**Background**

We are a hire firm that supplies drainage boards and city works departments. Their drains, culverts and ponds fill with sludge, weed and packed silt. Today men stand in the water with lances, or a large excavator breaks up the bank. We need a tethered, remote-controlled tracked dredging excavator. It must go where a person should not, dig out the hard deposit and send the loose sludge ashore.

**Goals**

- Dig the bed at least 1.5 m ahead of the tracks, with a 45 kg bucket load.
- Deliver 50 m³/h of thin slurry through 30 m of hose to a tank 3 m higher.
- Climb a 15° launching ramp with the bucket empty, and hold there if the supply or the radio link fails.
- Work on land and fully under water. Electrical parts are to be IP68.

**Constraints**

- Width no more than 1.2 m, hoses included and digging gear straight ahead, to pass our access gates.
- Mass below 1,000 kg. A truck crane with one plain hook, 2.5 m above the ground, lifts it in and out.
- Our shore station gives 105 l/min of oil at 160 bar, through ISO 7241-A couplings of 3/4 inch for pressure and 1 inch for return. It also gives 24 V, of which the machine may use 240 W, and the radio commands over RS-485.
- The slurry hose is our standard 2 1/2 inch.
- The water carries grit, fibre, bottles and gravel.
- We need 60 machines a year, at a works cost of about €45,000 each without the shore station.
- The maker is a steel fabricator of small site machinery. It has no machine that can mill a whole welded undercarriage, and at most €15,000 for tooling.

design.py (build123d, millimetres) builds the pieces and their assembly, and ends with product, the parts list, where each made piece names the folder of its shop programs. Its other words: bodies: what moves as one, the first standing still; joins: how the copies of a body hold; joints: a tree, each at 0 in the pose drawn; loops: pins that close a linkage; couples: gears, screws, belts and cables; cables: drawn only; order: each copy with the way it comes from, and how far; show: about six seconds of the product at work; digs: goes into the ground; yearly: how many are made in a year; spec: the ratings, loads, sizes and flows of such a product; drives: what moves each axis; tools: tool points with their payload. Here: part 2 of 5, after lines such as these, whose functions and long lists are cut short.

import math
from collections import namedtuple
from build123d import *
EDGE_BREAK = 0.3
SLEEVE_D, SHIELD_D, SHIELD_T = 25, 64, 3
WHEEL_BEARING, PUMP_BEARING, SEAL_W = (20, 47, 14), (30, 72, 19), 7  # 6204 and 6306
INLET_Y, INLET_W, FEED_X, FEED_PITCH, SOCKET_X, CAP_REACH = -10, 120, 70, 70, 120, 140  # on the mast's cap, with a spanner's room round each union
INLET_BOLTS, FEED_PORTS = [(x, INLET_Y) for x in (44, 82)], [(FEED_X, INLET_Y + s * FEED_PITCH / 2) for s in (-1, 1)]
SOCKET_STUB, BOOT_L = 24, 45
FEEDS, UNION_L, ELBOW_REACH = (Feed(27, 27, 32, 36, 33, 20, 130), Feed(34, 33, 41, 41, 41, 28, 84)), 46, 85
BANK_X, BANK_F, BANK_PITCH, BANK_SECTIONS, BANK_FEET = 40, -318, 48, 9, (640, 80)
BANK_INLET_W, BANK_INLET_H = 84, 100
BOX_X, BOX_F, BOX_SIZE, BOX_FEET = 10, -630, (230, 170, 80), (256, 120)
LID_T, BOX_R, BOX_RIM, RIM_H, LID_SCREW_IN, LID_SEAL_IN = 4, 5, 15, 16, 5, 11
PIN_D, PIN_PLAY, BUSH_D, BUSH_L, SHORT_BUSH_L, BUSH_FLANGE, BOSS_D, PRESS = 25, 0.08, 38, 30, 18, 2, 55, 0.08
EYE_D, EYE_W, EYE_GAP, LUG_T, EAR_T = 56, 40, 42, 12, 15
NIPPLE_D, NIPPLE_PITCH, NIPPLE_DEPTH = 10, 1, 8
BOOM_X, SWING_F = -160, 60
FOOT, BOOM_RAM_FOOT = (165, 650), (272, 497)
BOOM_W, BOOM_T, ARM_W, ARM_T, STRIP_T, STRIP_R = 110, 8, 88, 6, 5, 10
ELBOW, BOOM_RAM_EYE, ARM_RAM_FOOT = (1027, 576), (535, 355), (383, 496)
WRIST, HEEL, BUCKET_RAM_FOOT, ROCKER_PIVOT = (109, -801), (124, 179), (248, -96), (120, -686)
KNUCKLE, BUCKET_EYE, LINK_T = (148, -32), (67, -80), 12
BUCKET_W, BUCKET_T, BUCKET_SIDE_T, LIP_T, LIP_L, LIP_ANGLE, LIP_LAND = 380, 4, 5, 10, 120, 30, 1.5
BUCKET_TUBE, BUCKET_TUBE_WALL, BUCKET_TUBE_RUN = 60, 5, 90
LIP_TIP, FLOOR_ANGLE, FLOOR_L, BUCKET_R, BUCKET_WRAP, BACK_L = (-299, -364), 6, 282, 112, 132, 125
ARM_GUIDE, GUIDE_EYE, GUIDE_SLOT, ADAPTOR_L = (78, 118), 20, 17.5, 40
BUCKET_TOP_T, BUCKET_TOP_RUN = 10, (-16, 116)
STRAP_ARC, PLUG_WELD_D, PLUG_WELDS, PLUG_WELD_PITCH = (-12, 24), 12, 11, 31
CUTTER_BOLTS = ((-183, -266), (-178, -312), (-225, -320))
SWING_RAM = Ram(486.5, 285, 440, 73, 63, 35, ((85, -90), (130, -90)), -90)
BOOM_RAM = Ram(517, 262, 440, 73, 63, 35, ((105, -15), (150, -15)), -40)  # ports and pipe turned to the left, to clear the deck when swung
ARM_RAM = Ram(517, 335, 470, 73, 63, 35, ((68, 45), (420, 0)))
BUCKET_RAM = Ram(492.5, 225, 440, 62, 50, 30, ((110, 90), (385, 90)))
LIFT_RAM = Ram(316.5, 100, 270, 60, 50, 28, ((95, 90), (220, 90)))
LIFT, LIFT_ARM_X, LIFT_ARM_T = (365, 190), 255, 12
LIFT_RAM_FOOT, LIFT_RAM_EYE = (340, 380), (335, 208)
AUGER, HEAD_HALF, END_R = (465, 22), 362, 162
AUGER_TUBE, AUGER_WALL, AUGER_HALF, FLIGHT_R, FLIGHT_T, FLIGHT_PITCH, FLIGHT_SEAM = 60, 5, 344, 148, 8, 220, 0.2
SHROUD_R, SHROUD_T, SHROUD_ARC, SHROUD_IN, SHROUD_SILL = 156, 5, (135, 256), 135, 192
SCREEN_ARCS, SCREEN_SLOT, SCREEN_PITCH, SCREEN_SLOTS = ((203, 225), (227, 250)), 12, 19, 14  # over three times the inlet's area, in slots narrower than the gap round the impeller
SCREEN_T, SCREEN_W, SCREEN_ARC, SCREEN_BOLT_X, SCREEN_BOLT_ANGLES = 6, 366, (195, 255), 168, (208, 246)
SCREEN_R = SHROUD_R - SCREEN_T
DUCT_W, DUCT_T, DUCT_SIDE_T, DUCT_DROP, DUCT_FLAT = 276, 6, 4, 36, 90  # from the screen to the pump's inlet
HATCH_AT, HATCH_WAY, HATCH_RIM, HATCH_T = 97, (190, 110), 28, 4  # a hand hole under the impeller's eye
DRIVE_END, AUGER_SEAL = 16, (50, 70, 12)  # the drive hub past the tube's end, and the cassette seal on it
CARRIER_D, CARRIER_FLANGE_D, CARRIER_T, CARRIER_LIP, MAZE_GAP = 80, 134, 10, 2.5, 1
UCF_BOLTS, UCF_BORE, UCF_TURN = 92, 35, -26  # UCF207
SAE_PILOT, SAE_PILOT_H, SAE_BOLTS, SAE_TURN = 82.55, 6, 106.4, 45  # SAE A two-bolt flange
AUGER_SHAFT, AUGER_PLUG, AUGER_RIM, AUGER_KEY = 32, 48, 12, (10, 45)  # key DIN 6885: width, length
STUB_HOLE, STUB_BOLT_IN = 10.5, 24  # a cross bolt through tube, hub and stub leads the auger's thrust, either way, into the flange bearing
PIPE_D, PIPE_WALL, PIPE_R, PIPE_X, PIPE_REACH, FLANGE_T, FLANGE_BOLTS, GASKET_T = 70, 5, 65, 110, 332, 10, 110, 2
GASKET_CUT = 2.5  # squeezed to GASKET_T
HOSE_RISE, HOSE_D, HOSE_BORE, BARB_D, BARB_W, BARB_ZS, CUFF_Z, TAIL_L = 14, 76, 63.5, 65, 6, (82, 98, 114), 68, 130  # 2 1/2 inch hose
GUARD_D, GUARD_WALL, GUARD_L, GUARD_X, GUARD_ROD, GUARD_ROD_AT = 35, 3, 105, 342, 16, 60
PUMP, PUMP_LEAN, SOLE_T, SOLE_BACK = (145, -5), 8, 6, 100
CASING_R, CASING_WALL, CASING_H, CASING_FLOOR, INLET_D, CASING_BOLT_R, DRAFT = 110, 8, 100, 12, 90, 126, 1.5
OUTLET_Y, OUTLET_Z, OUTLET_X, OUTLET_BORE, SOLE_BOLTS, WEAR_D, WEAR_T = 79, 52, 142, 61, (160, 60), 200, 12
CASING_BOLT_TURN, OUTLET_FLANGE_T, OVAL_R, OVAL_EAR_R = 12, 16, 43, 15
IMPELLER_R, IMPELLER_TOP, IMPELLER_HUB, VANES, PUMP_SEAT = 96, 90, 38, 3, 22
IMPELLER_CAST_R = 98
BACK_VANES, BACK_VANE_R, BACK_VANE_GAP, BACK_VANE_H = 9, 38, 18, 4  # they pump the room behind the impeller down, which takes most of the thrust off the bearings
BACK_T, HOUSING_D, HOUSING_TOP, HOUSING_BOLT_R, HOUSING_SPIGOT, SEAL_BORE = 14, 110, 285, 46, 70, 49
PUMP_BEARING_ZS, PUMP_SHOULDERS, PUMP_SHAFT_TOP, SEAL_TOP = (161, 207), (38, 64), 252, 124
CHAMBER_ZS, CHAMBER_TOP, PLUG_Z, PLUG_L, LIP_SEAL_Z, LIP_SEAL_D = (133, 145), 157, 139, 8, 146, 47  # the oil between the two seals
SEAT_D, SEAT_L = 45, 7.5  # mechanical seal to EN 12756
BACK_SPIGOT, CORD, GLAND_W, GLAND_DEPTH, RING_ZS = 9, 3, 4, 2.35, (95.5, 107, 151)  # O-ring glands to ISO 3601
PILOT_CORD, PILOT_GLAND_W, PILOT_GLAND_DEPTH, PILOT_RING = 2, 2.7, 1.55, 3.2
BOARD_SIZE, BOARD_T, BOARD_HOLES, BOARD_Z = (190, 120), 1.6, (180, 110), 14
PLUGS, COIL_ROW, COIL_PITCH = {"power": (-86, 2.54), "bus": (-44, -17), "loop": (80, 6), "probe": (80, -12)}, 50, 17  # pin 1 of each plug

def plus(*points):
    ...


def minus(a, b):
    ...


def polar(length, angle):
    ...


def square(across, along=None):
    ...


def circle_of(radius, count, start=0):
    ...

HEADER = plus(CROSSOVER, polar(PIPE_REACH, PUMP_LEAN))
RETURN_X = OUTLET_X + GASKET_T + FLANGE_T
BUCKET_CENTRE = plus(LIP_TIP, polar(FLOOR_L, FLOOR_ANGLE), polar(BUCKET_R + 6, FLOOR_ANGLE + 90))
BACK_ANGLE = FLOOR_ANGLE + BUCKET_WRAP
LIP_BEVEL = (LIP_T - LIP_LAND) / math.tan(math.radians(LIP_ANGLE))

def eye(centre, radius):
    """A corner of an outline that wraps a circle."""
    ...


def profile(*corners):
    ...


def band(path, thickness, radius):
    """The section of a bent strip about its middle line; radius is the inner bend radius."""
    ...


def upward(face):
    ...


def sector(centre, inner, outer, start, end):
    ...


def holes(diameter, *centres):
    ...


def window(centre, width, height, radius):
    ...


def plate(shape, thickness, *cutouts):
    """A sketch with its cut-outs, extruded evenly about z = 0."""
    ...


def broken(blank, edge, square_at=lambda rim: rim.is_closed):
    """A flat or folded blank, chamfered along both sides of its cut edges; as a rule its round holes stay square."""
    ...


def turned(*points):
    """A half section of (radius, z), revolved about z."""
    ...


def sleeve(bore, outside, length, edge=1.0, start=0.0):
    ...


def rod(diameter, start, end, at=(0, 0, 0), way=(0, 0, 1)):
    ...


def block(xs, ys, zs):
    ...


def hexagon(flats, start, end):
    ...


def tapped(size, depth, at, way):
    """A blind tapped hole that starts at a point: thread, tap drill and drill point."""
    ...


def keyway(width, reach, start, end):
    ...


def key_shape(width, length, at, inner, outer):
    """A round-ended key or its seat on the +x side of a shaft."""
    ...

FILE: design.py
def make_arm_side(edge=EDGE_BREAK):
    corners = (eye(WRIST, 38), (166, -640, 600), (182, -300, 500), (222, -195, 150), eye(BUCKET_RAM_FOOT, 38), (192, 70, 200), eye(HEEL, 48), (45, 108, 150), eye((0, 0), 44), (38, -150, 300), (40, -400, 1500))
    return broken(plate(profile(*corners), ARM_T, *holes(BOSS_D + 0.4, (0, 0), WRIST, ROCKER_PIVOT), *holes(PIN_D, HEEL, BUCKET_RAM_FOOT)), edge)


def make_arm_face():
    return plate(band([(24, 28), (176, 72), (200, -50), (198, -215), (172, -320), (156, -660)], STRIP_T, STRIP_R), ARM_W - 2 * ARM_T)


def make_arm_back():
    return plate(band([(-6, -36), (47, -150), (50, -400), (78, -770)], STRIP_T, STRIP_R), ARM_W - 2 * ARM_T)


def make_rocker():
    corners = eye((0, 0), 29), (78, -14, 90), eye(KNUCKLE, 30), (95, 50, 130)
    return plate(profile(*corners), LINK_T, *holes(PIN_D, (0, 0), KNUCKLE))


LINK_END = minus(plus(WRIST, BUCKET_EYE), plus(ROCKER_PIVOT, KNUCKLE))


def make_link_plate():
    corners = eye(LINK_END, 36), (18, -122, 140), eye((0, 0), 36), (-23, -98, 70)  # hollowed to clear the arm's nose at full curl
    return plate(profile(*corners), LINK_T, *holes(BOSS_D + 0.4, (0, 0), LINK_END))


def on_bucket(radius, angle, run=0):
    """A point round the bucket's heel, and so far on along the tangent."""
    return plus(BUCKET_CENTRE, polar(radius, angle - 90), polar(run, angle))


def make_bucket_shell(edge=EDGE_BREAK):
    inner, back = BUCKET_R - BUCKET_T, LIP_L - 25 - FLOOR_L
    with BuildPart() as part:
        with BuildSketch():
            add(sector(BUCKET_CENTRE, inner, BUCKET_R, FLOOR_ANGLE - 90, BACK_ANGLE - 90))
            add(upward(profile(*[on_bucket(r, FLOOR_ANGLE, s) for r, s in ((inner, 0), (inner, back), (BUCKET_R, back), (BUCKET_R, 0))])))
            add(upward(profile(*[on_bucket(r, BACK_ANGLE, s) for r, s in ((inner, 0), (inner, BACK_L), (BUCKET_R, BACK_L), (BUCKET_R, 0))])))
        extrude(amount=BUCKET_W / 2 - BUCKET_SIDE_T, both=True)
    return broken(part.part, edge)


BUCKET_MOUTH = [(*on_bucket(BUCKET_R + 5, BACK_ANGLE, BACK_L + 12), 22), (-125, -195, 500), (*on_bucket(BUCKET_R - 8, FLOOR_ANGLE, 12 - FLOOR_L), 0), on_bucket(BUCKET_R, FLOOR_ANGLE, 12 - FLOOR_L)]
LIP_END = on_bucket(BUCKET_R, FLOOR_ANGLE, LIP_L - FLOOR_L)


def make_bucket_side(edge=EDGE_BREAK):
    return broken(plate(profile(*BUCKET_MOUTH, LIP_END, (*on_bucket(BUCKET_R + 5, FLOOR_ANGLE, LIP_L + 8 - FLOOR_L), 0), eye(BUCKET_CENTRE, BUCKET_R + 5)), BUCKET_SIDE_T, *holes(11, *CUTTER_BOLTS)), edge)


def make_side_cutter(edge=EDGE_BREAK):
    return broken(plate(profile(*BUCKET_MOUTH, LIP_END, on_bucket(BUCKET_R + 5, BACK_ANGLE, 45)), BUCKET_SIDE_T, *holes(11, *CUTTER_BOLTS)), edge)


def make_bucket_lip(edge=EDGE_BREAK):
    with BuildPart() as part:
        with BuildSketch(Plane.XZ):
            Polygon((0, LIP_T - LIP_LAND), (LIP_BEVEL, 0), (LIP_L, 0), (LIP_L, LIP_T), (0, LIP_T), align=None)
        extrude(amount=BUCKET_W / 2 + BUCKET_SIDE_T, both=True)
    return broken(part.part, edge, lambda rim: (rim @ 0.5).X < LIP_BEVEL + 1)  # the cutting edge stays as milled


def plug_weld_places():
    return [(k - (PLUG_WELDS - 1) / 2) * PLUG_WELD_PITCH for k in range(PLUG_WELDS)]


def make_heel_strap(edge=EDGE_BREAK):  # plug welded to the shell along its middle
    with BuildPart() as part:
        with BuildSketch():
            add(sector((0, 0), BUCKET_R, BUCKET_R + BUCKET_T, *STRAP_ARC))
        extrude(amount=BUCKET_W / 2 - BUCKET_SIDE_T - 8, both=True)
        add([rod(PLUG_WELD_D, BUCKET_R - 1, BUCKET_R + BUCKET_T + 1, (0, 0, z), (*polar(1, sum(STRAP_ARC) / 2), 0)) for z in plug_weld_places()], mode=Mode.SUBTRACT)
    return broken(part.part, edge, lambda rim: False)


def make_bucket_top(edge=EDGE_BREAK):  # takes the ears' load out to the sides
    return broken(plate(window((sum(BUCKET_TOP_RUN) / 2, 0), BUCKET_TOP_RUN[1] - BUCKET_TOP_RUN[0], BUCKET_W - 2 * BUCKET_SIDE_T, 0), BUCKET_TOP_T), edge)


def make_bucket_tube():
    return sleeve(BUCKET_TUBE - 2 * BUCKET_TUBE_WALL, BUCKET_TUBE, BUCKET_W - 2 * BUCKET_SIDE_T, 0, BUCKET_SIDE_T - BUCKET_W / 2)


def make_bucket_ear():
    root = BUCKET_R + BUCKET_TOP_T
    corners = on_bucket(root, BACK_ANGLE, BUCKET_TOP_RUN[1] - 4), on_bucket(root, BACK_ANGLE, BUCKET_TOP_RUN[0] + 6), eye(BUCKET_EYE, 36), eye((0, 0), 38)
    return plate(profile(*corners), LINK_T, *holes(PIN_D, (0, 0), BUCKET_EYE))


# Cylinders: z from the foot pin along the rod, pins along x

def port_height(ram):
    return ram.outside / 2 + (22 if ram.pipe else 12)


def ram_port(ram, k):
    """The face of a cylinder's port, with z out of it and x toward the rod."""
    z, angle = ram.ports[k]
    return Plane((*polar(port_height(ram), angle), z), x_dir=(0, 0, 1), z_dir=(*polar(1, angle), 0)).location


def ram_eye():
    with BuildPart() as part:
        add(rod(EYE_D, -EYE_W / 2, EYE_W / 2, way=(1, 0, 0)))
        add([rod(9, 0, EYE_D / 2 + 4, way=(0, 1, 0)), rod(6, 0, EYE_D / 2 + 9, way=(0, 1, 0))])
    return part.part


def barrel(ram):
    end, r, high = ram.length, ram.outside / 2, port_height(ram)
    ports = [((0, 0, z), (*polar(1, angle), 0)) for z, angle in ram.ports]
    with BuildPart() as part:
        add(turned((0, 20), (17, 20), (17, 40), (r - 4, 40), (r, 44), (r, end - 30), (r + 0.8, end - 30), (r + 0.8, end - 2), (r - 1, end), (0, end)))
        add([ram_eye(), *[rod(28, r - 5, high, *port) for port in ports]])
        if ram.pipe:
            run = ram.ports[1][0], end - 60
            add([rod(14, *run, (*polar(r + 9, ram.pipe), 0)), *[rod(22, r - 5, r + 18, (0, 0, z), (*polar(1, ram.pipe), 0)) for z in run]])
        add([rod(ram.bore, 50, 80 + ram.stroke), rod(ram.rod + 0.06, 80, end), rod(PIN_D, -EYE_W, EYE_W, way=(1, 0, 0))], mode=Mode.SUBTRACT)
        add([rod(18, high - 12, high, *port) for port in ports], mode=Mode.SUBTRACT)  # M18 x 1.5, ISO 9974
    return part.part


def piston_rod(ram):
    end = 50 - ram.closed
    with BuildPart() as part:
        add([rod(ram.rod, end + 30, -18), rod(ram.bore - 0.06, end, end + 30), ram_eye()])
        add(rod(PIN_D, -EYE_W, EYE_W, way=(1, 0, 0)), mode=Mode.SUBTRACT)
    return part.part


def make_swing_cylinder():
    return barrel(SWING_RAM)


def make_swing_rod():
    return piston_rod(SWING_RAM)


def make_boom_cylinder():
    return barrel(BOOM_RAM)


def make_boom_rod():
    return piston_rod(BOOM_RAM)


def make_arm_cylinder():
    return barrel(ARM_RAM)


def make_arm_rod():
    return piston_rod(ARM_RAM)


def make_bucket_cylinder():
    return barrel(BUCKET_RAM)


def make_bucket_rod():
    return piston_rod(BUCKET_RAM)


def make_lift_cylinder():
    return barrel(LIFT_RAM)


def make_lift_rod():
    return piston_rod(LIFT_RAM)


HOSE_END = (62, 0, 24)


def swivel_elbow(size, flats, ferrule):
    with BuildPart() as part:
        add([rod(size, -10, 0), hexagon(flats, 0, 10), rod(size - 1, 10, HOSE_END[2] + size / 2)])
        add([rod(size - 4, 0, 28, (0, 0, HOSE_END[2]), (1, 0, 0)), rod(ferrule, 28, HOSE_END[0], (0, 0, HOSE_END[2]), (1, 0, 0))])
    return part.part


def make_hose_elbow():
    return swivel_elbow(18, 22, 21)


def make_pump_elbow():
    return swivel_elbow(22, 27, 29)


def make_port_adaptor():
    with BuildPart() as part:
        add([rod(18, -10, 0), hexagon(22, 0, 10), rod(17, 10, 22), hexagon(24, 22, ADAPTOR_L)])
        add(rod(18, ADAPTOR_L - 12, ADAPTOR_L), mode=Mode.SUBTRACT)
    return part.part


# Auger head

LIFT_ARM_BACK = (215, 75), plus(LIFT_RAM_EYE, (20, -22))
LIFT_ARM_SLOPE = math.degrees(math.atan2(*minus(LIFT_ARM_BACK[1], LIFT_ARM_BACK[0])[::-1]))


def make_lift_arm(edge=EDGE_BREAK):
    with BuildPart() as part:
        with BuildSketch():
            add(profile(eye((0, 0), 40), (45, -95, 20), (345, -100), plus(AUGER, (-50, 120)), plus(HEADER, (18, -24)), plus(HEADER, (-30, 4)), plus(HEADER, (-43, 4)), (*LIFT_ARM_BACK[1], 25), (*LIFT_ARM_BACK[0], 120), (130, 48, 100)))
            add(holes(2 * (SHROUD_R + SHROUD_T), AUGER) + holes(BOSS_D + 0.4, (0, 0)) + holes(PIPE_D, HEADER), mode=Mode.SUBTRACT)
        extrude(amount=LIFT_ARM_T / 2, both=True)
    return broken(part.part, edge)


def end_plate(*cutouts):
    header, ram = minus(HEADER, AUGER), minus(LIFT_RAM_EYE, AUGER)
    corners = eye((0, 0), END_R), (5, 168, 30), eye(header, 44), eye(ram, 30), (-112, 128, 30)
    return plate(profile(*corners), LUG_T, *holes(PIPE_D + 0.4, header), *holes(PIN_D, ram), *cutouts)


UCF_HOLES = circle_of(UCF_BOLTS / math.sqrt(2), 4, 45 + UCF_TURN)
SAE_HOLES = circle_of(SAE_BOLTS / 2, 2)


def make_bearing_plate(edge=EDGE_BREAK):
    return broken(end_plate(*holes(UCF_BORE + 10, (0, 0)), *holes(12, *UCF_HOLES)), edge)


def make_motor_plate(edge=EDGE_BREAK):
    return broken(end_plate(*holes(CARRIER_D + 0.5, (0, 0)), *holes(12, *circle_of(SAE_BOLTS / 2, 2, SAE_TURN))), edge)


def make_header_lug():
    header = minus(HEADER, LIFT_RAM_EYE)
    return plate(profile(eye((0, 0), 27), plus(header, (4, -33)), plus(header, (-18, 27))), LUG_T, *holes(PIN_D, (0, 0)), *holes(PIPE_D, header))


SHROUD_OPENINGS = ((SHROUD_ARC[0] - 1, SHROUD_SILL), 0, 2 * SHROUD_IN), ((SCREEN_ARCS[0][0], SCREEN_ARCS[-1][1]), 0, 2 * SHROUD_IN)  # past the pump, and into the duct
SCREEN_OPENINGS = [(arc, (k - (SCREEN_SLOTS - 1) / 2) * SCREEN_PITCH, SCREEN_SLOT) for arc in SCREEN_ARCS for k in range(SCREEN_SLOTS)]
SCREEN_BOLTS = [((0, 0, s * SCREEN_BOLT_X), (*polar(1, angle), 0)) for angle in SCREEN_BOLT_ANGLES for s in (-1, 1)]


def trough(radius, thickness, arc, width, openings, bolt_hole):
    """A rolled plate round the auger, with openings (arc, middle, width) and holes for the screen's bolts."""
    with BuildPart() as part:
        add(plate(sector((0, 0), radius, radius + thickness, *arc), width))
        add([Pos(0, 0, z) * plate(sector((0, 0), radius - 1, radius + thickness + 1, *angles), wide) for angles, z, wide in openings], mode=Mode.SUBTRACT)
        add([rod(bolt_hole, radius - 1, radius + thickness + 1, *bolt) for bolt in SCREEN_BOLTS], mode=Mode.SUBTRACT)
    return part.part


def make_shroud(edge=EDGE_BREAK):
    return broken(trough(SHROUD_R, SHROUD_T, SHROUD_ARC, 2 * HEAD_HALF, SHROUD_OPENINGS, 9), edge)


def make_screen():  # the flights pass 2 clear and shear off what lies on it; unbolted, it slides out under the auger
    return trough(SCREEN_R, SCREEN_T, SCREEN_ARC, SCREEN_W, SCREEN_OPENINGS, 8)


def on_sole(ahead, above):
    """A place in the side view, from the top of the sole plate under the pump's axis."""
    return plus(PUMP, polar(ahead, -PUMP_LEAN), polar(above, 90 - PUMP_LEAN))


TO_AUGER = Vector(minus(AUGER, PUMP)).rotate(Axis.Z, PUMP_LEAN)
SOLE_NOSE = TO_AUGER.X - math.sqrt((SHROUD_R + SHROUD_T) ** 2 - TO_AUGER.Y ** 2)
DUCT_LIP = plus(AUGER, polar(SHROUD_R + SHROUD_T, SHROUD_ARC[1] - 1))


def make_sole_plate(edge=EDGE_BREAK):
    z = -SOLE_T / 2
    with BuildPart() as part:
        with BuildSketch(Plane.YZ):
            add(band([(-SOLE_NOSE, z), (SOLE_BACK, z), (SOLE_BACK, -85)], SOLE_T, 8))
        extrude(amount=LIFT_ARM_X - LIFT_ARM_T / 2, both=True)
        with BuildSketch():
            add(holes(INLET_D, (0, 0)) + holes(11, *square(*SOLE_BOLTS)))
        extrude(amount=-SOLE_T, mode=Mode.SUBTRACT)
    return broken(part.part, edge)


def duct_line(grow=0):
    """The middle line of the suction duct's floor from the sole plate's flange to the lip, or a line so far under it."""
    lip = plus(DUCT_LIP, (0, -DUCT_T / 2 - grow))
    return [on_sole(SOLE_T / 2 - SOLE_BACK + 0.7 * (not grow), -SOLE_T - DUCT_DROP - grow), plus(lip, (-DUCT_FLAT, 0)), lip]


DUCT_SLOPE = math.degrees(math.atan2(*minus(duct_line()[1], duct_line()[0])[::-1]))
HATCH = Plane(plus(duct_line()[0], polar(HATCH_AT, DUCT_SLOPE), polar(DUCT_T / 2, DUCT_SLOPE - 90)), x_dir=(0, 0, 1), z_dir=(*polar(1, DUCT_SLOPE - 90), 0)).location
HATCH_BOLTS = [(i * HATCH_WAY[0] / 2, j * (HATCH_WAY[1] + HATCH_RIM) / 2) for i in (-1, 0, 1) for j in (-1, 1)]


def make_suction_floor(edge=EDGE_BREAK):
    with BuildPart() as part:
        add(plate(band(duct_line(), DUCT_T, 15), DUCT_W))
        with BuildSketch(Plane(HATCH)):
            add([window((0, 0), *HATCH_WAY, 15), *holes(8, *HATCH_BOLTS)])
        extrude(amount=-DUCT_T, mode=Mode.SUBTRACT)
    return broken(part.part, edge)


def make_duct_hatch():  # for clearing the duct and the impeller's eye, and to reach the pump's bolts
    return plate(window((0, 0), *[size + 2 * HATCH_RIM for size in HATCH_WAY], 20), HATCH_T, *holes(9, *HATCH_BOLTS))


def make_suction_side(edge=EDGE_BREAK):
    knee, heel, lip = duct_line(DUCT_T - 1)
    with BuildPart() as part:
        with BuildSketch():
            add(profile((*on_sole(SOLE_T / 2 - SOLE_BACK, -SOLE_T), 8), knee, (*heel, 12), lip, plus(lip, (0, 20)), on_sole(SOLE_NOSE + 20, -SOLE_T)))
            add(holes(2 * (SHROUD_R + SHROUD_T), AUGER), mode=Mode.SUBTRACT)
        extrude(amount=DUCT_SIDE_T / 2, both=True)
    return broken(part.part, edge)


def pipe(length):
    return sleeve(PIPE_D - 2 * PIPE_WALL, PIPE_D, length, 0)


HEADER_END = HEAD_HALF + LUG_T + 8


def make_long_header():
    return pipe(HEADER_END + PIPE_X - PIPE_R)


def make_short_header():
    return pipe(HEADER_END - PIPE_X - PIPE_R)


def make_cross_pipe():
    return pipe(RETURN_X + PIPE_X - PIPE_R)


def make_delivery_pipe():
    return pipe(PIPE_REACH - 2 * PIPE_R - 2 * FLANGE_T - GASKET_T)


def make_header_cap():
    return plate(holes(PIPE_D, (0, 0))[0], STRIP_T)


def pipe_bend(angle):
    """Starts at the origin along z and turns toward +x."""
    with BuildPart() as part:
        with BuildSketch():
            Circle(PIPE_D / 2)
            Circle(PIPE_D / 2 - PIPE_WALL, mode=Mode.SUBTRACT)
        revolve(axis=Axis((PIPE_R, 0, 0), (0, 1, 0)), revolution_arc=angle)
    return part.part


def make_weld_elbow():
    return pipe_bend(90)


def make_return_bend():
    return pipe_bend(180)


def make_weld_tee():
    with BuildPart() as part:
        add([rod(PIPE_D, -PIPE_R, PIPE_R), rod(PIPE_D - 0.4, 0, PIPE_R, way=(1, 0, 0))])
        add([rod(PIPE_D - 2 * PIPE_WALL, -PIPE_R, PIPE_R), rod(PIPE_D - 2 * PIPE_WALL - 0.4, 0, PIPE_R, way=(1, 0, 0))], mode=Mode.SUBTRACT)
    return part.part


FLANGE_HOLES = circle_of(FLANGE_BOLTS / 2, 2)


def oval():
    return profile(eye(FLANGE_HOLES[0], OVAL_EAR_R), eye((0, 0), OVAL_R), eye(FLANGE_HOLES[1], OVAL_EAR_R), eye((0, 0), OVAL_R))


def make_pipe_flange():
    return plate(oval(), FLANGE_T, *holes(PIPE_D - 2 * PIPE_WALL, (0, 0)), *holes(11, *FLANGE_HOLES))


def make_flange_gasket():
    return plate(oval(), GASKET_CUT, *holes(PIPE_D - 2 * PIPE_WALL, (0, 0)), *holes(11, *FLANGE_HOLES))


def make_hose_tail():  # serrated for a 2 1/2 inch hose
    r, rim, barb, root, bore = PIPE_D / 2, PIPE_D / 2 + 9, BARB_D / 2, HOSE_BORE / 2 - 1, HOSE_BORE / 2 - 4.25
    grooves = [corner for z in BARB_ZS for corner in ((barb, z - BARB_W), (root, z - BARB_W), (root, z), (barb, z))]
    return turned((r - PIPE_WALL, 0), (r, 0), (r, 22), (r + 6, 24), (r + 6, CUFF_Z - 12), (rim - EDGE_BREAK, CUFF_Z - 12), (rim, CUFF_Z - 12 + EDGE_BREAK),
                  (rim, CUFF_Z - EDGE_BREAK), (rim - EDGE_BREAK, CUFF_Z), (barb, CUFF_Z), *grooves, (barb, TAIL_L - 6), (root, TAIL_L),
                  (bore + EDGE_BREAK, TAIL_L), (bore, TAIL_L - EDGE_BREAK), (bore, 20))


def make_hose_cuff():
    """The end of the slurry hose, as it sits on the tail."""
    return sleeve(BARB_D - PRESS, HOSE_D + 2, TAIL_L - CUFF_Z, 0, CUFF_Z)


def make_hose_clamp():
    r = HOSE_D / 2 + 1
    with BuildPart() as part:
        add([sleeve(2 * r, 2 * r + 5, 22, 0), block((r + 1, r + 14), (-16, 16), (2, 20)), rod(7, -28, 28, (r + 8, 0, 11), (0, 1, 0))])
    return part.part


def make_guard_stub():
    with BuildPart() as part:
        add(sleeve(GUARD_D - 2 * GUARD_WALL, GUARD_D, GUARD_L + 10, 0, PIPE_D / 2 - 10))
        add(rod(PIPE_D, -GUARD_D, GUARD_D, way=(1, 0, 0)), mode=Mode.SUBTRACT)
    return part.part


def make_guard_rod():
    with BuildPart() as part:
        add(rod(GUARD_ROD, GUARD_D / 2 - GUARD_X, GUARD_X - GUARD_D / 2))
    return part.part


def stub_hole(tube_end=0):
    return rod(STUB_HOLE, -AUGER_TUBE, AUGER_TUBE, (0, 0, tube_end - STUB_BOLT_IN), (1, 0, 0))


def make_auger_tube():
    with BuildPart() as part:
        add(sleeve(AUGER_TUBE - 2 * AUGER_WALL, AUGER_TUBE, 2 * AUGER_HALF - AUGER_PLUG, 0, AUGER_PLUG - AUGER_HALF))
        add(stub_hole(AUGER_HALF), mode=Mode.SUBTRACT)
    return part.part


def flight_face(side, inner=AUGER_TUBE / 2 + 0.2, outer=FLIGHT_R):
    """Points (radius, z) on one face of a flight of even thickness."""
    radii = [inner + (outer - inner) * (k / 6) ** 2 for k in range(7)]
    return [(r, side * FLIGHT_T / 2 * math.hypot(1, FLIGHT_PITCH / (2 * math.pi * r))) for r in radii]


def flight(left):
    under, over = flight_face(-1), flight_face(1)
    with BuildPart() as part:
        with BuildSketch(Plane.XZ):
            with BuildLine():
                Spline(*under)
                Line(under[-1], over[-1])
                Spline(*over[::-1])
                Line(over[0], under[0])
            make_face()
        sweep(path=Edge.make_helix(FLIGHT_PITCH, FLIGHT_PITCH / 2 - FLIGHT_SEAM, FLIGHT_R, lefthand=left), is_frenet=True)
    return part.part


def make_left_flight():
    return flight(True)


def make_right_flight():
    return flight(False)


FLIGHT_START = flight_face(1)[0][1] + FLIGHT_SEAM / 2
MOTOR_SHAFT_L, CARRIER_L = 58, HEAD_HALF + LUG_T - AUGER_HALF - MAZE_GAP


def make_drive_hub():  # keyed on the motor's shaft, DIN 6885; only this end goes into the seal, so the auger fits one way round
    r, plug, rim, land = AUGER_SHAFT / 2, AUGER_TUBE / 2 - AUGER_WALL - 0.25, AUGER_TUBE / 2, AUGER_SEAL[0] / 2
    with BuildPart() as part:
        add(turned((r, -AUGER_PLUG - AUGER_RIM), (plug - 1, -AUGER_PLUG - AUGER_RIM), (plug, 1 - AUGER_PLUG - AUGER_RIM), (plug, -AUGER_PLUG), (rim - 3, -AUGER_PLUG), (rim, 3 - AUGER_PLUG), (rim, 0),
                   (land, 0), (land, DRIVE_END - 2), (land - 0.7, DRIVE_END), (r + 0.5, DRIVE_END), (r, DRIVE_END - 0.5)))
        add(keyway(AUGER_KEY[0], r + 3.3, -AUGER_PLUG - AUGER_RIM, DRIVE_END), mode=Mode.SUBTRACT)
    return part.part


def make_tube_plug():  # shuts the tube behind the drive hub, so that no water reaches the key from inside
    return plate(holes(AUGER_TUBE - 2 * AUGER_WALL - 0.4, (0, 0))[0], STRIP_T)


def make_seal_carrier():  # packed with grease ahead of the motor's own seal; its lip and the hub's shoulder make a labyrinth that keeps fibre off
    spigot, flange, seat, mouth = CARRIER_D / 2, CARRIER_FLANGE_D / 2, AUGER_SEAL[1] / 2 - 0.01, AUGER_SEAL[0] / 2 + MAZE_GAP
    with BuildPart() as part:
        add(turned((mouth, -CARRIER_L), (spigot - 2, -CARRIER_L), (spigot, 2 - CARRIER_L), (spigot, 0), (flange - 1, 0), (flange, 1), (flange, CARRIER_T - 1), (flange - 1, CARRIER_T),
                   *pilot_recess(CARRIER_T, seat), (seat, CARRIER_LIP - CARRIER_L), (mouth, CARRIER_LIP - CARRIER_L)))
        add([rod(13.5, 0, CARRIER_T, (*p, 0)) for p in SAE_HOLES], mode=Mode.SUBTRACT)
    return part.part


def make_auger_seal():
    return lip_seal(*AUGER_SEAL)


def make_auger_stub():
    r, seat, end = UCF_BORE / 2 - 0.01, AUGER_SHAFT / 2 - 0.01, HEAD_HALF + LUG_T + 62 - AUGER_HALF
    with BuildPart() as part:
        add(turned((0, -AUGER_PLUG), (seat - 1, -AUGER_PLUG), (seat, 1 - AUGER_PLUG), (seat, AUGER_RIM), (r, AUGER_RIM), (r, end - 1.5), (r - 1.5, end), (0, end)))
        add(stub_hole(), mode=Mode.SUBTRACT)
    return part.part

def make_auger_hub():  # cross drilled with the tube, once it is welded in
    r, plug, rim = AUGER_SHAFT / 2, AUGER_TUBE / 2 - AUGER_WALL - 0.25, AUGER_TUBE / 2
    with BuildPart() as part:
        add(turned((r, -AUGER_PLUG), (plug - 1, -AUGER_PLUG), (plug, 1 - AUGER_PLUG), (plug, 0), (rim, 0), (rim, AUGER_RIM - 1), (rim - 1, AUGER_RIM), (r + 0.5, AUGER_RIM), (r, AUGER_RIM - 0.5)))
        add(stub_hole(), mode=Mode.SUBTRACT)
    return part.part


def make_flange_bearing():
    with BuildPart() as part:
        with BuildSketch():
            RectangleRounded(117, 117, 12.5, rotation=UCF_TURN)
            add(holes(14, *UCF_HOLES), mode=Mode.SUBTRACT)
        extrude(amount=15)
        add(turned((0, 15), (48, 15), (45, 32), (42, 34), (0, 34)))
        add([rod(d, 40, end, (0, 0, 23), (*polar(1, UCF_TURN), 0)) for d, end in ((9, 51), (6, 58))])  # grease nipple
        add([rod(52.1, 0, 34), rod(62.1, 10, 28)], mode=Mode.SUBTRACT)
    return part.part


GRUBS = [Plane((*polar(UCF_BORE / 2 + 8, a), 41), z_dir=(*polar(1, a), 0)).location for a in (30, 150)]


def make_bearing_insert():
    r = UCF_BORE / 2
    with BuildPart() as part:
        add(turned((r, 2), (24, 2), (24, 10.05), (31, 10.05), (31, 27.95), (24, 27.95), (24, 47), (r, 47)))
        add([rod(8, -10, 2).moved(place) for place in GRUBS], mode=Mode.SUBTRACT)
    return part.part


def make_auger_motor():
    with BuildPart() as part:
        with BuildSketch():
            add(profile(eye(SAE_HOLES[0], 13), eye((0, 0), 48), eye(SAE_HOLES[1], 13), eye((0, 0), 48)))
            add(holes(13.5, *SAE_HOLES), mode=Mode.SUBTRACT)
        extrude(amount=15)
        add([rod(SAE_PILOT, -SAE_PILOT_H, 0), rod(74, 15, 90), rod(84, 90, 145), block((-38, 38), (20, 52), (35, 88))])
        add([rod(22, 52, 76, (x, 0, 62), (0, 1, 0)) for x in (-18, 18)])
        add([rod(AUGER_SHAFT + 5.1, -SAE_PILOT_H, 10), rod(AUGER_SHAFT + 13.1, 10, 50)], mode=Mode.SUBTRACT)
    return part.part


def make_auger_motor_shaft():
    width, length = AUGER_KEY
    with BuildPart() as part:
        add([rod(AUGER_SHAFT + 13, 10.1, 49.9), rod(AUGER_SHAFT + 5, -LUG_T, 10.1), rod(AUGER_SHAFT - 0.02, -LUG_T - MOTOR_SHAFT_L, -LUG_T), key_shape(width - 0.03, length, -LUG_T - MOTOR_SHAFT_L / 2, 8, AUGER_SHAFT / 2 + 3)])
    return part.part


# Slurry pump

def drafted(radius, bottom=0, top=CASING_H):
    """A round body that is widest at the casing's parting line."""
    lean = math.tan(math.radians(DRAFT))
    return turned((0, bottom), (radius - (OUTLET_Z - bottom) * lean, bottom), (radius, OUTLET_Z), (radius - (top - OUTLET_Z) * lean, top), (0, top))


OUTLET_PLANE = Plane((-OUTLET_X, OUTLET_Y, OUTLET_Z), x_dir=(0, 1, 0), z_dir=(1, 0, 0))
CASING_BOLTS, CASING_OUTSIDE = circle_of(CASING_BOLT_R, 4, CASING_BOLT_TURN), CASING_R + CASING_WALL + 1.5


def casing_body(stock=0):
    """The outside of the casing; stock is what the foundry leaves on the machined faces."""
    lean = 45 * math.tan(math.radians(DRAFT))
    face, back = -OUTLET_X - stock, OUTLET_FLANGE_T - OUTLET_X
    with BuildPart() as flange:
        extrude(OUTLET_PLANE.offset(-6) * oval(), 24)
        with BuildSketch(Plane.XZ):
            add(upward(profile((face - lean * bool(stock), OUTLET_Z), (face, OUTLET_Z - 45), (back - lean, OUTLET_Z - 45), (back, OUTLET_Z), (back - lean, OUTLET_Z + 45), (face, OUTLET_Z + 45))))
        extrude(amount=-2 * CASING_R, mode=Mode.INTERSECT)
    with BuildPart() as part:
        add(drafted(CASING_OUTSIDE, -stock, CASING_H + stock))
        add([rod(OUTLET_BORE + 2 * CASING_WALL, 8, OUTLET_X, OUTLET_PLANE.origin, (1, 0, 0))])
        fillet(part.edges().filter_by(GeomType.BSPLINE), 4)
        add(flange.part)
        fillet(part.edges(Select.NEW), 3)
        with Locations(*CASING_BOLTS):
            add(drafted(13, -stock, CASING_H + stock))
        fillet([edge for edge in part.edges(Select.NEW) if abs((edge % 0.5).Z) > 0.9 and (edge @ 0.5).Y < OUTLET_Y], 5)
    return part.part


def casing_room(stock=0, reach=0):
    """The inside of the casing: bowl, inlet and outlet; reach runs it on past the three mouths."""
    floor, seat, top = CASING_FLOOR + stock, CASING_R - 8, CASING_H + reach
    with BuildPart() as part:
        add(turned((0, -reach), (INLET_D / 2, -reach), (INLET_D / 2, floor), (seat + stock, floor), (CASING_R, CASING_FLOOR + 8), (CASING_R, CASING_H - 11), (CASING_R - 1 - stock, CASING_H - 10 + stock), (CASING_R - 1 - stock, top), (0, top)))
        add(rod(OUTLET_BORE, -reach, OUTLET_X, OUTLET_PLANE.origin + Vector(0, -1.5, 0), (1, 0, 0)))
    return part.part


def make_pump_casing():
    with BuildPart() as part:
        add(casing_body())
        add(casing_room(), mode=Mode.SUBTRACT)
        add(turned((0, CASING_H - 1), (RING_BORES[0], CASING_H - 1), (RING_BORES[0] + 0.6, CASING_H), (0, CASING_H)), mode=Mode.SUBTRACT)
        add([tapped(10, 20, (*p, CASING_H), (0, 0, -1)) for p in CASING_BOLTS], mode=Mode.SUBTRACT)
        add([tapped(10, 16, OUTLET_PLANE.from_local_coords(p), (1, 0, 0)) for p in FLANGE_HOLES], mode=Mode.SUBTRACT)
        add([rod(11, 0, CASING_FLOOR, (*p, 0)) for p in square(*SOLE_BOLTS)], mode=Mode.SUBTRACT)
    return part.part


def make_wear_plate():
    return plate(holes(WEAR_D, (0, 0))[0], WEAR_T, *holes(INLET_D, (0, 0)), *holes(10, *square(*SOLE_BOLTS)))


VANE_TIP = CASING_FLOOR + WEAR_T + 2 - IMPELLER_TOP


def impeller_body(stock=0):
    """The casting: back shroud with its back vanes, hub and swept vanes, hanging from z = 0; stock is left on both faces of the hub."""
    with BuildPart() as channel:
        with BuildSketch(Plane.XY.offset(-BACK_VANE_H)):
            SlotCenterToCenter(2 * (IMPELLER_R - BACK_VANE_R), BACK_VANE_GAP)
        extrude(amount=2 * BACK_VANE_H, taper=-2 * DRAFT)
        fillet(channel.edges().group_by(Axis.Z)[0], 2)
    with BuildPart() as part:
        add(turned((0, stock), (IMPELLER_CAST_R - 0.5, stock), (IMPELLER_CAST_R, -BACK_VANE_H), (IMPELLER_CAST_R - 0.5, -12), (27, -12), (23, -16), (22, -IMPELLER_HUB - stock), (0, -IMPELLER_HUB - stock)))
        with PolarLocations(IMPELLER_R, BACK_VANES):
            add(channel.part, mode=Mode.SUBTRACT)
        for k in range(VANES):
            path = Edge.make_three_point_arc(*(polar(r, a + 360 * k / VANES) for r, a in ((38, 0), (60, -45), (IMPELLER_R - 9, -85))))
            for z, thick in ((-11, 11), (VANE_TIP, 8)):
                with BuildSketch(Plane.XY.offset(z)):
                    SlotArc(path, thick)
            loft()
        fillet([e for e in part.edges().filter_by_position(Axis.Z, -12.01, -11.99) if 30 < math.hypot((e @ 0.5).X, (e @ 0.5).Y) < IMPELLER_R - 1], 2.5)
    return part.part


def make_impeller():  # its rim is turned true and it is balanced on its shaft
    with BuildPart() as part:
        add(impeller_body())
        add(rod(2 * IMPELLER_R, VANE_TIP, 0), mode=Mode.INTERSECT)
        add([rod(PUMP_SEAT, -IMPELLER_HUB, 0), keyway(6, PUMP_SEAT / 2 + 2.8, -IMPELLER_HUB, 0)], mode=Mode.SUBTRACT)
    return part.part


PUMP_KEYS = IMPELLER_TOP - IMPELLER_HUB / 2, PUMP_SHAFT_TOP - 14


def make_pump_shaft():  # journals k5; the bearing slides over the seals' land, against whose end the nut clamps the impeller with 60 N m
    seat, journal, land, low, high = PUMP_SEAT / 2 - 0.01, PUMP_BEARING[0] / 2 + 0.005, PUMP_BEARING[0] / 2 - 0.025, *PUMP_BEARING_ZS
    nut, top, collar = IMPELLER_TOP - IMPELLER_HUB + 1, high + PUMP_BEARING[2], PUMP_SHOULDERS[0] / 2
    with BuildPart() as part:
        add(turned((0, nut - 25), (6.7, nut - 25), (8, nut - 23.7), (8, nut - 4), (6.5, nut - 4), (6.5, nut), (seat - 0.5, nut), (seat, nut + 0.5), (seat, IMPELLER_TOP), (land - 0.5, IMPELLER_TOP), (land, IMPELLER_TOP + 1.5),
                   (land, low - 2), (journal, low - 1), (journal, low + PUMP_BEARING[2]), (collar, low + PUMP_BEARING[2]), (collar, high), (journal, high), (journal, top + 0.5), (journal - 0.5, top + 1),
                   (seat, top + 1), (seat, PUMP_SHAFT_TOP - 1), (seat - 1, PUMP_SHAFT_TOP), (0, PUMP_SHAFT_TOP)))
        add([key_shape(6, 20, z, PUMP_SEAT / 2 - 3.5, PUMP_SEAT) for z in PUMP_KEYS], mode=Mode.SUBTRACT)
    return part.part


def make_key():  # DIN 6885 A 6 x 6 x 20
    return key_shape(5.98, 19.9, 0, PUMP_SEAT / 2 - 3.5, PUMP_SEAT / 2 + 2.5)


def make_coupling():
    length = HOUSING_TOP - 7 - PUMP_BEARING_ZS[1] - PUMP_BEARING[2] - 1
    with BuildPart() as part:
        add(sleeve(PUMP_SEAT, 38, length, 0.5))
        add(keyway(6, PUMP_SEAT / 2 + 2.8, 0, length), mode=Mode.SUBTRACT)
    return part.part


def make_bearing_sleeve():
    return sleeve(PUMP_SHOULDERS[1], PUMP_BEARING[1] - 0.1, HOUSING_TOP - SAE_PILOT_H - 0.2 - PUMP_BEARING_ZS[1] - PUMP_BEARING[2], 0.5)


def make_bearing_spacer():  # between the outer rings
    return sleeve(PUMP_SHOULDERS[1], PUMP_BEARING[1] - 0.1, PUMP_BEARING_ZS[1] - PUMP_BEARING_ZS[0] - PUMP_BEARING[2] - 0.1, 0.5)


HOUSING_BOLTS = circle_of(HOUSING_BOLT_R, 4, 45)


RING_BORES = CASING_R - 1, HOUSING_SPIGOT / 2


def ring_groove(bore, spigot, z):
    """The corners of an O-ring's groove in a spigot, from below."""
    return (spigot, z - GLAND_W / 2), (bore - GLAND_DEPTH, z - GLAND_W / 2), (bore - GLAND_DEPTH, z + GLAND_W / 2), (spigot, z + GLAND_W / 2)


def o_ring(bore):
    return Solid.make_torus(bore - GLAND_DEPTH + CORD / 2, CORD / 2)


PILOT_BORE = SAE_PILOT / 2 + 0.025
PILOT_ROOT = SAE_PILOT / 2 + PILOT_GLAND_DEPTH


def pilot_recess(top, bore):
    """The corners of the recess for a motor's pilot, with its O-ring's groove, from the face down to a bore."""
    floor, (near, far) = top - SAE_PILOT_H - 0.5, (top - PILOT_RING + s * PILOT_GLAND_W / 2 for s in (1, -1))
    return (PILOT_BORE + 0.5, top), (PILOT_BORE, top - 0.5), (PILOT_BORE, near), (PILOT_ROOT, near), (PILOT_ROOT, far), (PILOT_BORE, far), (PILOT_BORE, floor), (bore + 1, floor), (bore, floor - 1)


def make_motor_o_ring():
    with BuildPart() as part:
        Torus(PILOT_ROOT - PILOT_CORD / 2, PILOT_CORD / 2)
    return part.part


def make_back_plate():
    rim, spigot, bore = CASING_BOLT_R + 13, RING_BORES[0] - 0.1, HOUSING_SPIGOT / 2
    with BuildPart() as part:
        add(turned((bore, -BACK_SPIGOT), (spigot - 1, -BACK_SPIGOT), (spigot, 1 - BACK_SPIGOT), *ring_groove(RING_BORES[0], spigot, RING_ZS[0] - CASING_H), (spigot, 0),
                   (rim - EDGE_BREAK, 0), (rim, EDGE_BREAK), (rim, BACK_T - EDGE_BREAK), (rim - EDGE_BREAK, BACK_T), (bore + 1, BACK_T), (bore, BACK_T - 1)))
        add([rod(11, 0, BACK_T, (*p, 0)) for p in CASING_BOLTS], mode=Mode.SUBTRACT)
        add([rod(d, -BACK_SPIGOT, z, (*p, 0)) for p in HOUSING_BOLTS for d, z in ((9, BACK_T), (15, 3))], mode=Mode.SUBTRACT)
    return part.part


OIL_PLUGS = [Plane((0, s * HOUSING_D / 2, PLUG_Z), x_dir=(1, 0, 0), z_dir=(0, s, 0)).location for s in (-1, 1)]  # drain and fill


def housing_spigot(foot, shoulder, ring):
    """The corners of a housing's spigot and O-ring groove, from below."""
    r = HOUSING_SPIGOT / 2 - 0.03
    return (r - 1, foot), (r, foot + 1), *ring_groove(RING_BORES[1], r, ring), (r, shoulder), (HOUSING_D / 2 - 1, shoulder), (HOUSING_D / 2, shoulder + 1)


def make_seal_housing():  # its oil wets the faces of the mechanical seal from behind, and shows at the drain plug what has leaked
    r, chamber, floor, face = HOUSING_D / 2, HOUSING_SPIGOT / 2, CHAMBER_ZS[0], SEAL_TOP - SEAT_L
    with BuildPart() as part:
        add(turned((SEAL_BORE / 2 + 5, CASING_H), *housing_spigot(CASING_H, CASING_H + BACK_T, RING_ZS[1]), (r, CHAMBER_TOP - 1), (r - 1, CHAMBER_TOP), (chamber + 0.6, CHAMBER_TOP), (chamber, CHAMBER_TOP - 2),
                   (chamber, floor), (SEAT_D / 2 - 3, floor), (SEAT_D / 2 - 3, SEAL_TOP), (SEAT_D / 2, SEAL_TOP), (SEAT_D / 2, face), (SEAL_BORE / 2, face - 4)))
        add([rod(9, CASING_H + BACK_T, CHAMBER_TOP, (*p, 0)) for p in HOUSING_BOLTS], mode=Mode.SUBTRACT)
        add([rod(d, -depth, 0).moved(plug) for plug in OIL_PLUGS for d, depth in ((NIPPLE_D, PLUG_L + 4), (NIPPLE_D - NIPPLE_PITCH, r - chamber + 2))], mode=Mode.SUBTRACT)
    return part.part


def make_oil_plug():  # DIN 906, M10 x 1
    with BuildPart() as part:
        add(shank(NIPPLE_D, PLUG_L))
        with BuildSketch():
            RegularPolygon(2.5, 6, major_radius=False)
        extrude(amount=-4, mode=Mode.SUBTRACT)
    return part.part


def make_bearing_housing():  # bore H7, in which the outer rings of the greased 2RS bearings slide
    r, seat, lip, low, foot = HOUSING_D / 2, PUMP_BEARING[1] / 2 + 0.005, LIP_SEAL_D / 2 - 0.01, PUMP_BEARING_ZS[0], CHAMBER_ZS[1]
    with BuildPart() as part:
        add(turned((lip + 0.6, foot), *housing_spigot(foot, CHAMBER_TOP, RING_ZS[2]), (r, HOUSING_TOP - 38), (r + 9, HOUSING_TOP - 28), (r + 9, HOUSING_TOP - 1), (r + 8, HOUSING_TOP),
                   *pilot_recess(HOUSING_TOP, seat), (seat, low), (PUMP_SHOULDERS[1] / 2, low), (PUMP_SHOULDERS[1] / 2 - 1, low - 1), (lip - 2, low - 1), (lip - 2, LIP_SEAL_Z + SEAL_W), (lip, LIP_SEAL_Z + SEAL_W), (lip, foot + 1)))
        add([tapped(8, 18, (*p, CHAMBER_TOP), (0, 0, 1)) for p in HOUSING_BOLTS] + [tapped(10, 16, (*p, HOUSING_TOP), (0, 0, -1)) for p in SAE_HOLES], mode=Mode.SUBTRACT)
    return part.part


def make_seal_seat():
    return sleeve(PUMP_BEARING[0] + 2, SEAT_D - 4, SEAT_L, 0, SEAL_TOP - SEAT_L)


def make_seat_cup():
    return sleeve(SEAT_D - 4, SEAT_D + 0.6, SEAT_L, 0, SEAL_TOP - SEAT_L)


def make_seal_head():
    return sleeve(PUMP_BEARING[0] + 4, SEAT_D - 1, SEAL_TOP - SEAT_L - 0.02 - IMPELLER_TOP, 0, IMPELLER_TOP)


def make_seal_bellows():
    return sleeve(PUMP_BEARING[0] - 0.8, PUMP_BEARING[0] + 4, 20, 0, IMPELLER_TOP + 2)


PUMP_PORTS = [Plane((-56, 0, 75), x_dir=(0, -0.35, -1), z_dir=(-1, 0, 0)).location, Plane((42, 0, 120), x_dir=(0, -1, 0.4), z_dir=(1, 0, 0)).location]


def make_pump_motor():
    with BuildPart() as part:
        add([rod(HOUSING_D + 20, 0, 12), rod(SAE_PILOT, -SAE_PILOT_H, 0), rod(80, 12, 24)])
        with BuildSketch(Plane.XY.offset(24)):
            RectangleRounded(84, 100, 22)
        extrude(amount=120)
        with BuildSketch(Plane.XY.offset(32), Plane.XY.offset(96)):
            RectangleRounded(87, 103, 23)
        extrude(amount=6)
        with Locations(*square(44, 60)):
            add(hexagon(15, 144, 153))
        add([block((-26, 26), (-72, -50), (88, 138)), rod(34, -16, 0).moved(PUMP_PORTS[0])])
        add([rod(PUMP_SEAT + 4.1, -SAE_PILOT_H, 60), *[rod(11, 0, 12, (*p, 0)) for p in SAE_HOLES], *[rod(22, -12, 3).moved(port) for port in PUMP_PORTS]], mode=Mode.SUBTRACT)
    return part.part


def make_pump_motor_shaft():
    end = PUMP_SHAFT_TOP + 2 - HOUSING_TOP
    with BuildPart() as part:
        add([rod(PUMP_SEAT + 4, -6.5, 59.9), rod(PUMP_SEAT - 0.02, end, -6.5), key_shape(5.98, 20, end + 12, 7, PUMP_SEAT / 2 + 2.5)])
    return part.part


# Valves and controls

def bank_port(section, port):
    """The top of a work port, A (0) or B (1), or of its twin."""
    return (section - (BANK_SECTIONS - 1) / 2) * BANK_PITCH, (-20, 20, -44, 44)[port], 135


LIFT_SECTION, TRANSMITTER_PORT = 7, (*bank_port(BANK_SECTIONS, 1)[:2], 100)
BANK_FEEDS = [(-(BANK_SECTIONS * BANK_PITCH + BANK_INLET_W) / 2, s * FEED_PITCH / 2, BANK_INLET_H) for s in (-1, 1)]  # P and T


def make_pressure_transmitter():
    with BuildPart() as part:
        add([rod(14, -12, 0), hexagon(22, 0, 10), rod(21, 10, 52), rod(14, 52, 70)])
    return part.part


def make_valve_bank():
    half, foot = BANK_SECTIONS * BANK_PITCH / 2, BANK_FEET[0] / 2 + 16
    with BuildPart() as part:
        add([block((-foot, foot), (-55, 55), (0, 10)), block((-half, half + 44), (-45, 45), (10, 100)), block((-half - BANK_INLET_W, -half), (-62, 62), (0, BANK_INLET_H))])
        for k in range(BANK_SECTIONS):
            x = bank_port(k, 0)[0]
            add([block((x - 23, x + 23), (-55, 55), (10, 105)), rod(44, -120, 120, (x, 0, 45), (0, 1, 0))])
            add([block((x - 14, x + 14), (y - 14, y + 14), (60, 92)) for y in (-92, 92)] + [rod(22, -30, 0, bank_port(k, port)) for port in (0, 1)])
        add([rod(20, -30, 0, bank_port(LIFT_SECTION, port)) for port in (2, 3)])
        add([rod(14, -14, 0, TRANSMITTER_PORT), *[rod(feed.stud, -18, 0, port) for feed, port in zip(FEEDS, BANK_FEEDS)]], mode=Mode.SUBTRACT)
        add([rod(11, 0, 10, (*p, 0)) for p in square(*BANK_FEET)], mode=Mode.SUBTRACT)
    return part.part


# Pressure and return: the port's place, its thread, the coupling's hexagon and body
INLET_PORTS = [Plane((x, y, 62), x_dir=(0, 1, 0), z_dir=(-0.5, 0, 0.866)).location for x, y in ((38, -26), (12, 22))]
COUPLINGS = (27, 32, 34), (33, 41, 38)


def make_inlet_valve():
    with BuildPart() as part:
        with BuildSketch(Plane.XZ.offset(-INLET_Y)):
            Polygon((-8, 0), (94, 0), (94, 22), (62, 60), (20, 60), (-8, 30), align=None)
        extrude(amount=INLET_W / 2, both=True)
        add([rod(feed.stud, 0, 18, (*p, 0)) for feed, p in zip(FEEDS, FEED_PORTS)], mode=Mode.SUBTRACT)
        for port, (size, flats, _) in zip(INLET_PORTS, COUPLINGS):
            add(rod(flats + 4, -26, 0).moved(port))
            add([rod(flats + 14, 0, 30).moved(port), rod(size, -18, 0).moved(port)], mode=Mode.SUBTRACT)
        add([rod(8, 0, 16, (*p, 0)) for p in INLET_BOLTS], mode=Mode.SUBTRACT)
    return part.part


def quick_coupling(size, flats, body):
    r = body / 2
    with BuildPart() as part:
        add([rod(size, -16, 0), hexagon(flats, 0, 12), turned((0, 12), (r - 1.5, 12), (r - 1.5, 42), (r - 5, 46), (r - 5, 80), (r - 8, 90), (0, 90))])
    return part.part


def make_pressure_coupling():  # ISO 7241-A, 3/4 inch
    return quick_coupling(*COUPLINGS[0])


def make_return_coupling():  # ISO 7241-A, 1 inch, so that the two hoses can't be changed over
    return quick_coupling(*COUPLINGS[1])


def stud_union(feed):
    """A stud coupling with the union nut of a hose's end on it."""
    return [rod(feed.stud, -16, 0), hexagon(feed.flats, 0, 14), rod(feed.stud, 14, 22), hexagon(feed.nut, 22, UNION_L)]


def straight_end(feed):
    with BuildPart() as part:
        add([*stud_union(feed), rod(feed.tube, UNION_L, UNION_L + 6), rod(feed.ferrule, UNION_L + 6, 2 * UNION_L)])
    return part.part


def swept_end(feed):
    bend = 1.25 * feed.tube
    with BuildPart() as part:
        add([*stud_union(feed), rod(feed.tube, UNION_L, feed.rise - bend)])
        with BuildSketch(Plane.XY.offset(feed.rise - bend)):
            Circle(feed.tube / 2)
        revolve(axis=Axis((bend, 0, feed.rise - bend), (0, 1, 0)), revolution_arc=90)
        add([rod(d, start, ELBOW_REACH, (0, 0, feed.rise), (1, 0, 0)) for d, start in ((feed.tube, bend), (feed.ferrule, ELBOW_REACH - 40))])
    return part.part


def make_pressure_union():
    return straight_end(FEEDS[0])


def make_return_union():
    return straight_end(FEEDS[1])


def make_pressure_elbow():
    return swept_end(FEEDS[0])


def make_return_elbow():
    return swept_end(FEEDS[1])


def make_umbilical_socket():
    with BuildPart() as part:
        add([rod(20, -SOCKET_STUB, 0), rod(28, 0, 4), rod(23, 4, 26), rod(12, -SOCKET_STUB - 12, -SOCKET_STUB)])
    return part.part


def make_socket_boot():  # moulded over the socket's tail, its joints and the cable's sheath, so the back is as watertight as the front
    top, end = -SOCKET_STUB, -SOCKET_STUB - BOOT_L
    return turned((6, end), (7.5, end), (9, end + 15), (9, top), (6, top))


BOX_GLANDS, GLAND_Z = (-80, -2 * COIL_PITCH, 2 * COIL_PITCH, 80), 48
LID_SCREWS = [((i / 4 - 0.5) * (BOX_SIZE[0] - 2 * LID_SCREW_IN), (j / 3 - 0.5) * (BOX_SIZE[1] - 2 * LID_SCREW_IN)) for i in range(5) for j in range(4) if i in (0, 4) or j in (0, 3)]


def seal_line(grow=0):
    """The middle of the lid's seal, or a line so far outside it."""
    return window((0, 0), *[size - 2 * (LID_SEAL_IN - grow) for size in BOX_SIZE[:2]], 10 + grow)


def make_control_box():
    length, width, high = BOX_SIZE
    with BuildPart() as part:
        with BuildSketch():
            RectangleRounded(BOX_FEET[0] + 24, BOX_FEET[1] + 24, 8)
            add(holes(9, *square(*BOX_FEET)), mode=Mode.SUBTRACT)
        extrude(amount=4)
        with BuildSketch():
            RectangleRounded(length, width, BOX_R)
        extrude(amount=high)
        with BuildSketch(Plane.XY.offset(4)):
            Rectangle(length - 8, width - 8)
        extrude(amount=high - RIM_H - 4, mode=Mode.SUBTRACT)
        with BuildSketch(Plane.XY.offset(high)):
            RectangleRounded(length - 2 * BOX_RIM, width - 2 * BOX_RIM, 6)
        extrude(amount=-RIM_H, mode=Mode.SUBTRACT)
        with BuildSketch(Plane.XY.offset(high)):
            add(seal_line(GLAND_W / 2))
            add(seal_line(-GLAND_W / 2), mode=Mode.SUBTRACT)
        extrude(amount=-GLAND_DEPTH, mode=Mode.SUBTRACT)
        add([rod(7, 4, BOARD_Z, (*p, 0)) for p in square(*BOARD_HOLES)])
        add([rod(3, BOARD_Z - 8, BOARD_Z, (*p, 0)) for p in square(*BOARD_HOLES)] + [rod(4, high - 12, high, (*p, 0)) for p in LID_SCREWS], mode=Mode.SUBTRACT)
        add([rod(20, width / 2 - 4, width / 2, (x, 0, GLAND_Z), (0, -1, 0)) for x in BOX_GLANDS], mode=Mode.SUBTRACT)
    return part.part


def make_box_lid():  # screwed down metal to metal
    return plate(window((0, 0), *BOX_SIZE[:2], BOX_R), LID_T, *holes(4.5, *LID_SCREWS))


def make_lid_seal():
    path = seal_line().outer_wire()
    with BuildPart() as part:
        with BuildSketch(Plane(path @ 0, z_dir=path % 0)):
            Circle(CORD / 2)
        sweep(path=path)
    return part.part


def make_cable_gland():  # M20 x 1.5
    with BuildPart() as part:
        add([rod(20, -8, 0), hexagon(24, 0, 5), rod(20, 5, 10), hexagon(24, 10, 24)])
        add(rod(12, -8, 24), mode=Mode.SUBTRACT)
    return part.part


def make_gland_nut():
    with BuildPart() as part:
        add(hexagon(24, 0, 3))
        add(rod(20, 0, 3), mode=Mode.SUBTRACT)
    return part.part


def make_leak_probe():
    with BuildPart() as part:
        add([block((-5, 5), (-15, 15), (0, 6)), *[rod(2, 15, 23, (x, 0, 1.5), (0, -1, 0)) for x in (-2.5, 2.5)]])
    return part.part


def make_driver_board():
    with BuildPart() as part:
        with BuildSketch():
            Rectangle(*BOARD_SIZE)
            add(holes(3.2, *square(*BOARD_HOLES)), mode=Mode.SUBTRACT)
        extrude(amount=BOARD_T)
    return part.part


# Standard parts

FLATS = {6: 10, 8: 13, 10: 16, 12: 18, 16: 24, 20: 30}


def shank(size, length):
    return turned((0, -length), (size / 2 - 0.6, -length), (size / 2, 0.6 - length), (size / 2, 0), (0, 0))


def hex_bolt(size, length):
    with BuildPart() as part:
        add([shank(size, length), hexagon(FLATS[size], 0, {6: 4, 8: 5.3, 10: 6.4, 12: 7.5, 20: 12.5}[size])])
    return part.part


def cap_screw(size, length):
    head, key = {3: (5.5, 2.5), 4: (7, 3), 8: (13, 6), 10: (16, 8), 12: (18, 10)}[size]
    with BuildPart() as part:
        add([shank(size, length), rod(head, 0, size)])
        with BuildSketch(Plane.XY.offset(size)):
            RegularPolygon(key / 2, 6, major_radius=False)
        extrude(amount=-size / 2, mode=Mode.SUBTRACT)
    return part.part


def nut(size, high, insert=0):
    with BuildPart() as part:
        add(hexagon(FLATS[size], 0, high))
        if insert:
            add(turned((0, high), (0.47 * FLATS[size], high), (0.4 * FLATS[size], high + insert), (0, high + insert)))
        add(rod(size, 0, high + insert), mode=Mode.SUBTRACT)
    return part.part


def make_grease_nipple():  # DIN 71412 A, M10 x 1
    with BuildPart() as part:
        add([rod(NIPPLE_D, -5.5, 0), hexagon(11, 0, 3), turned((0, 3), (2.4, 3), (2.4, 6), (3.25, 7.5), (2, 10), (0, 10))])
    return part.part


def bearing_rings(bore, outside, width):
    race = bore + 0.32 * (outside - bore)
    return sleeve(bore, race, width, 0), sleeve(race + 0.1, outside, width, 0.3)


def lip_seal(bore, outside, width):
    r, big = bore / 2, outside / 2
    return turned((r, 2), (r + 5, 0), (big, 0), (big, width), (r + 2, width), (r, width - 2))


def make_shaft_seal():  # DIN 3760
    return lip_seal(SLEEVE_D, WHEEL_BEARING[1], SEAL_W)


def make_pump_lip_seal():  # DIN 3760
    return lip_seal(PUMP_BEARING[0] - 0.06, LIP_SEAL_D, SEAL_W)


# Places

SIDES = (-1, 1)  # right, left
UP, DOWN, AHEAD, BEHIND, LEFT, RIGHT = (0, 0, 1), (0, 0, -1), (0, -1, 0), (0, 1, 0), (1, 0, 0), (-1, 0, 0)
FLIP = Rot(180, 0, 0)


def spot(x, point):
    return x, -point[0], point[1]


def heading(angle):
    return spot(0, polar(1, angle))


def across(x, point=(0, 0), way=-1, turn=0):
    """z across the machine, y up; with way -1 a side view lies as it is drawn."""
    return Plane(spot(x, point), x_dir=(0, way, 0), z_dir=(way, 0, 0)).location * Rot(0, 0, turn)


def along(x, point, angle, x_dir=LEFT):
    """z in the side view, at an angle above ahead."""
    return Plane(spot(x, point), x_dir=x_dir, z_dir=heading(angle)).location


def level(x, forward, z, turn=0):
    return Pos(x, -forward, z) * Rot(0, 0, turn)


def up_by(z):
    return Pos(0, 0, z)


def pair(point, half, x=BOOM_X):
    """The right and the left one of two plates."""
    return [across(x + s * half, point) for s in SIDES]


def faces(point, half, x=BOOM_X):
    """The same with z pointing outward."""
    return [across(x + s * half, point, s) for s in SIDES]


def on_head(point):
    return plus(LIFT, point)


AT_ELBOW = plus(FOOT, ELBOW)
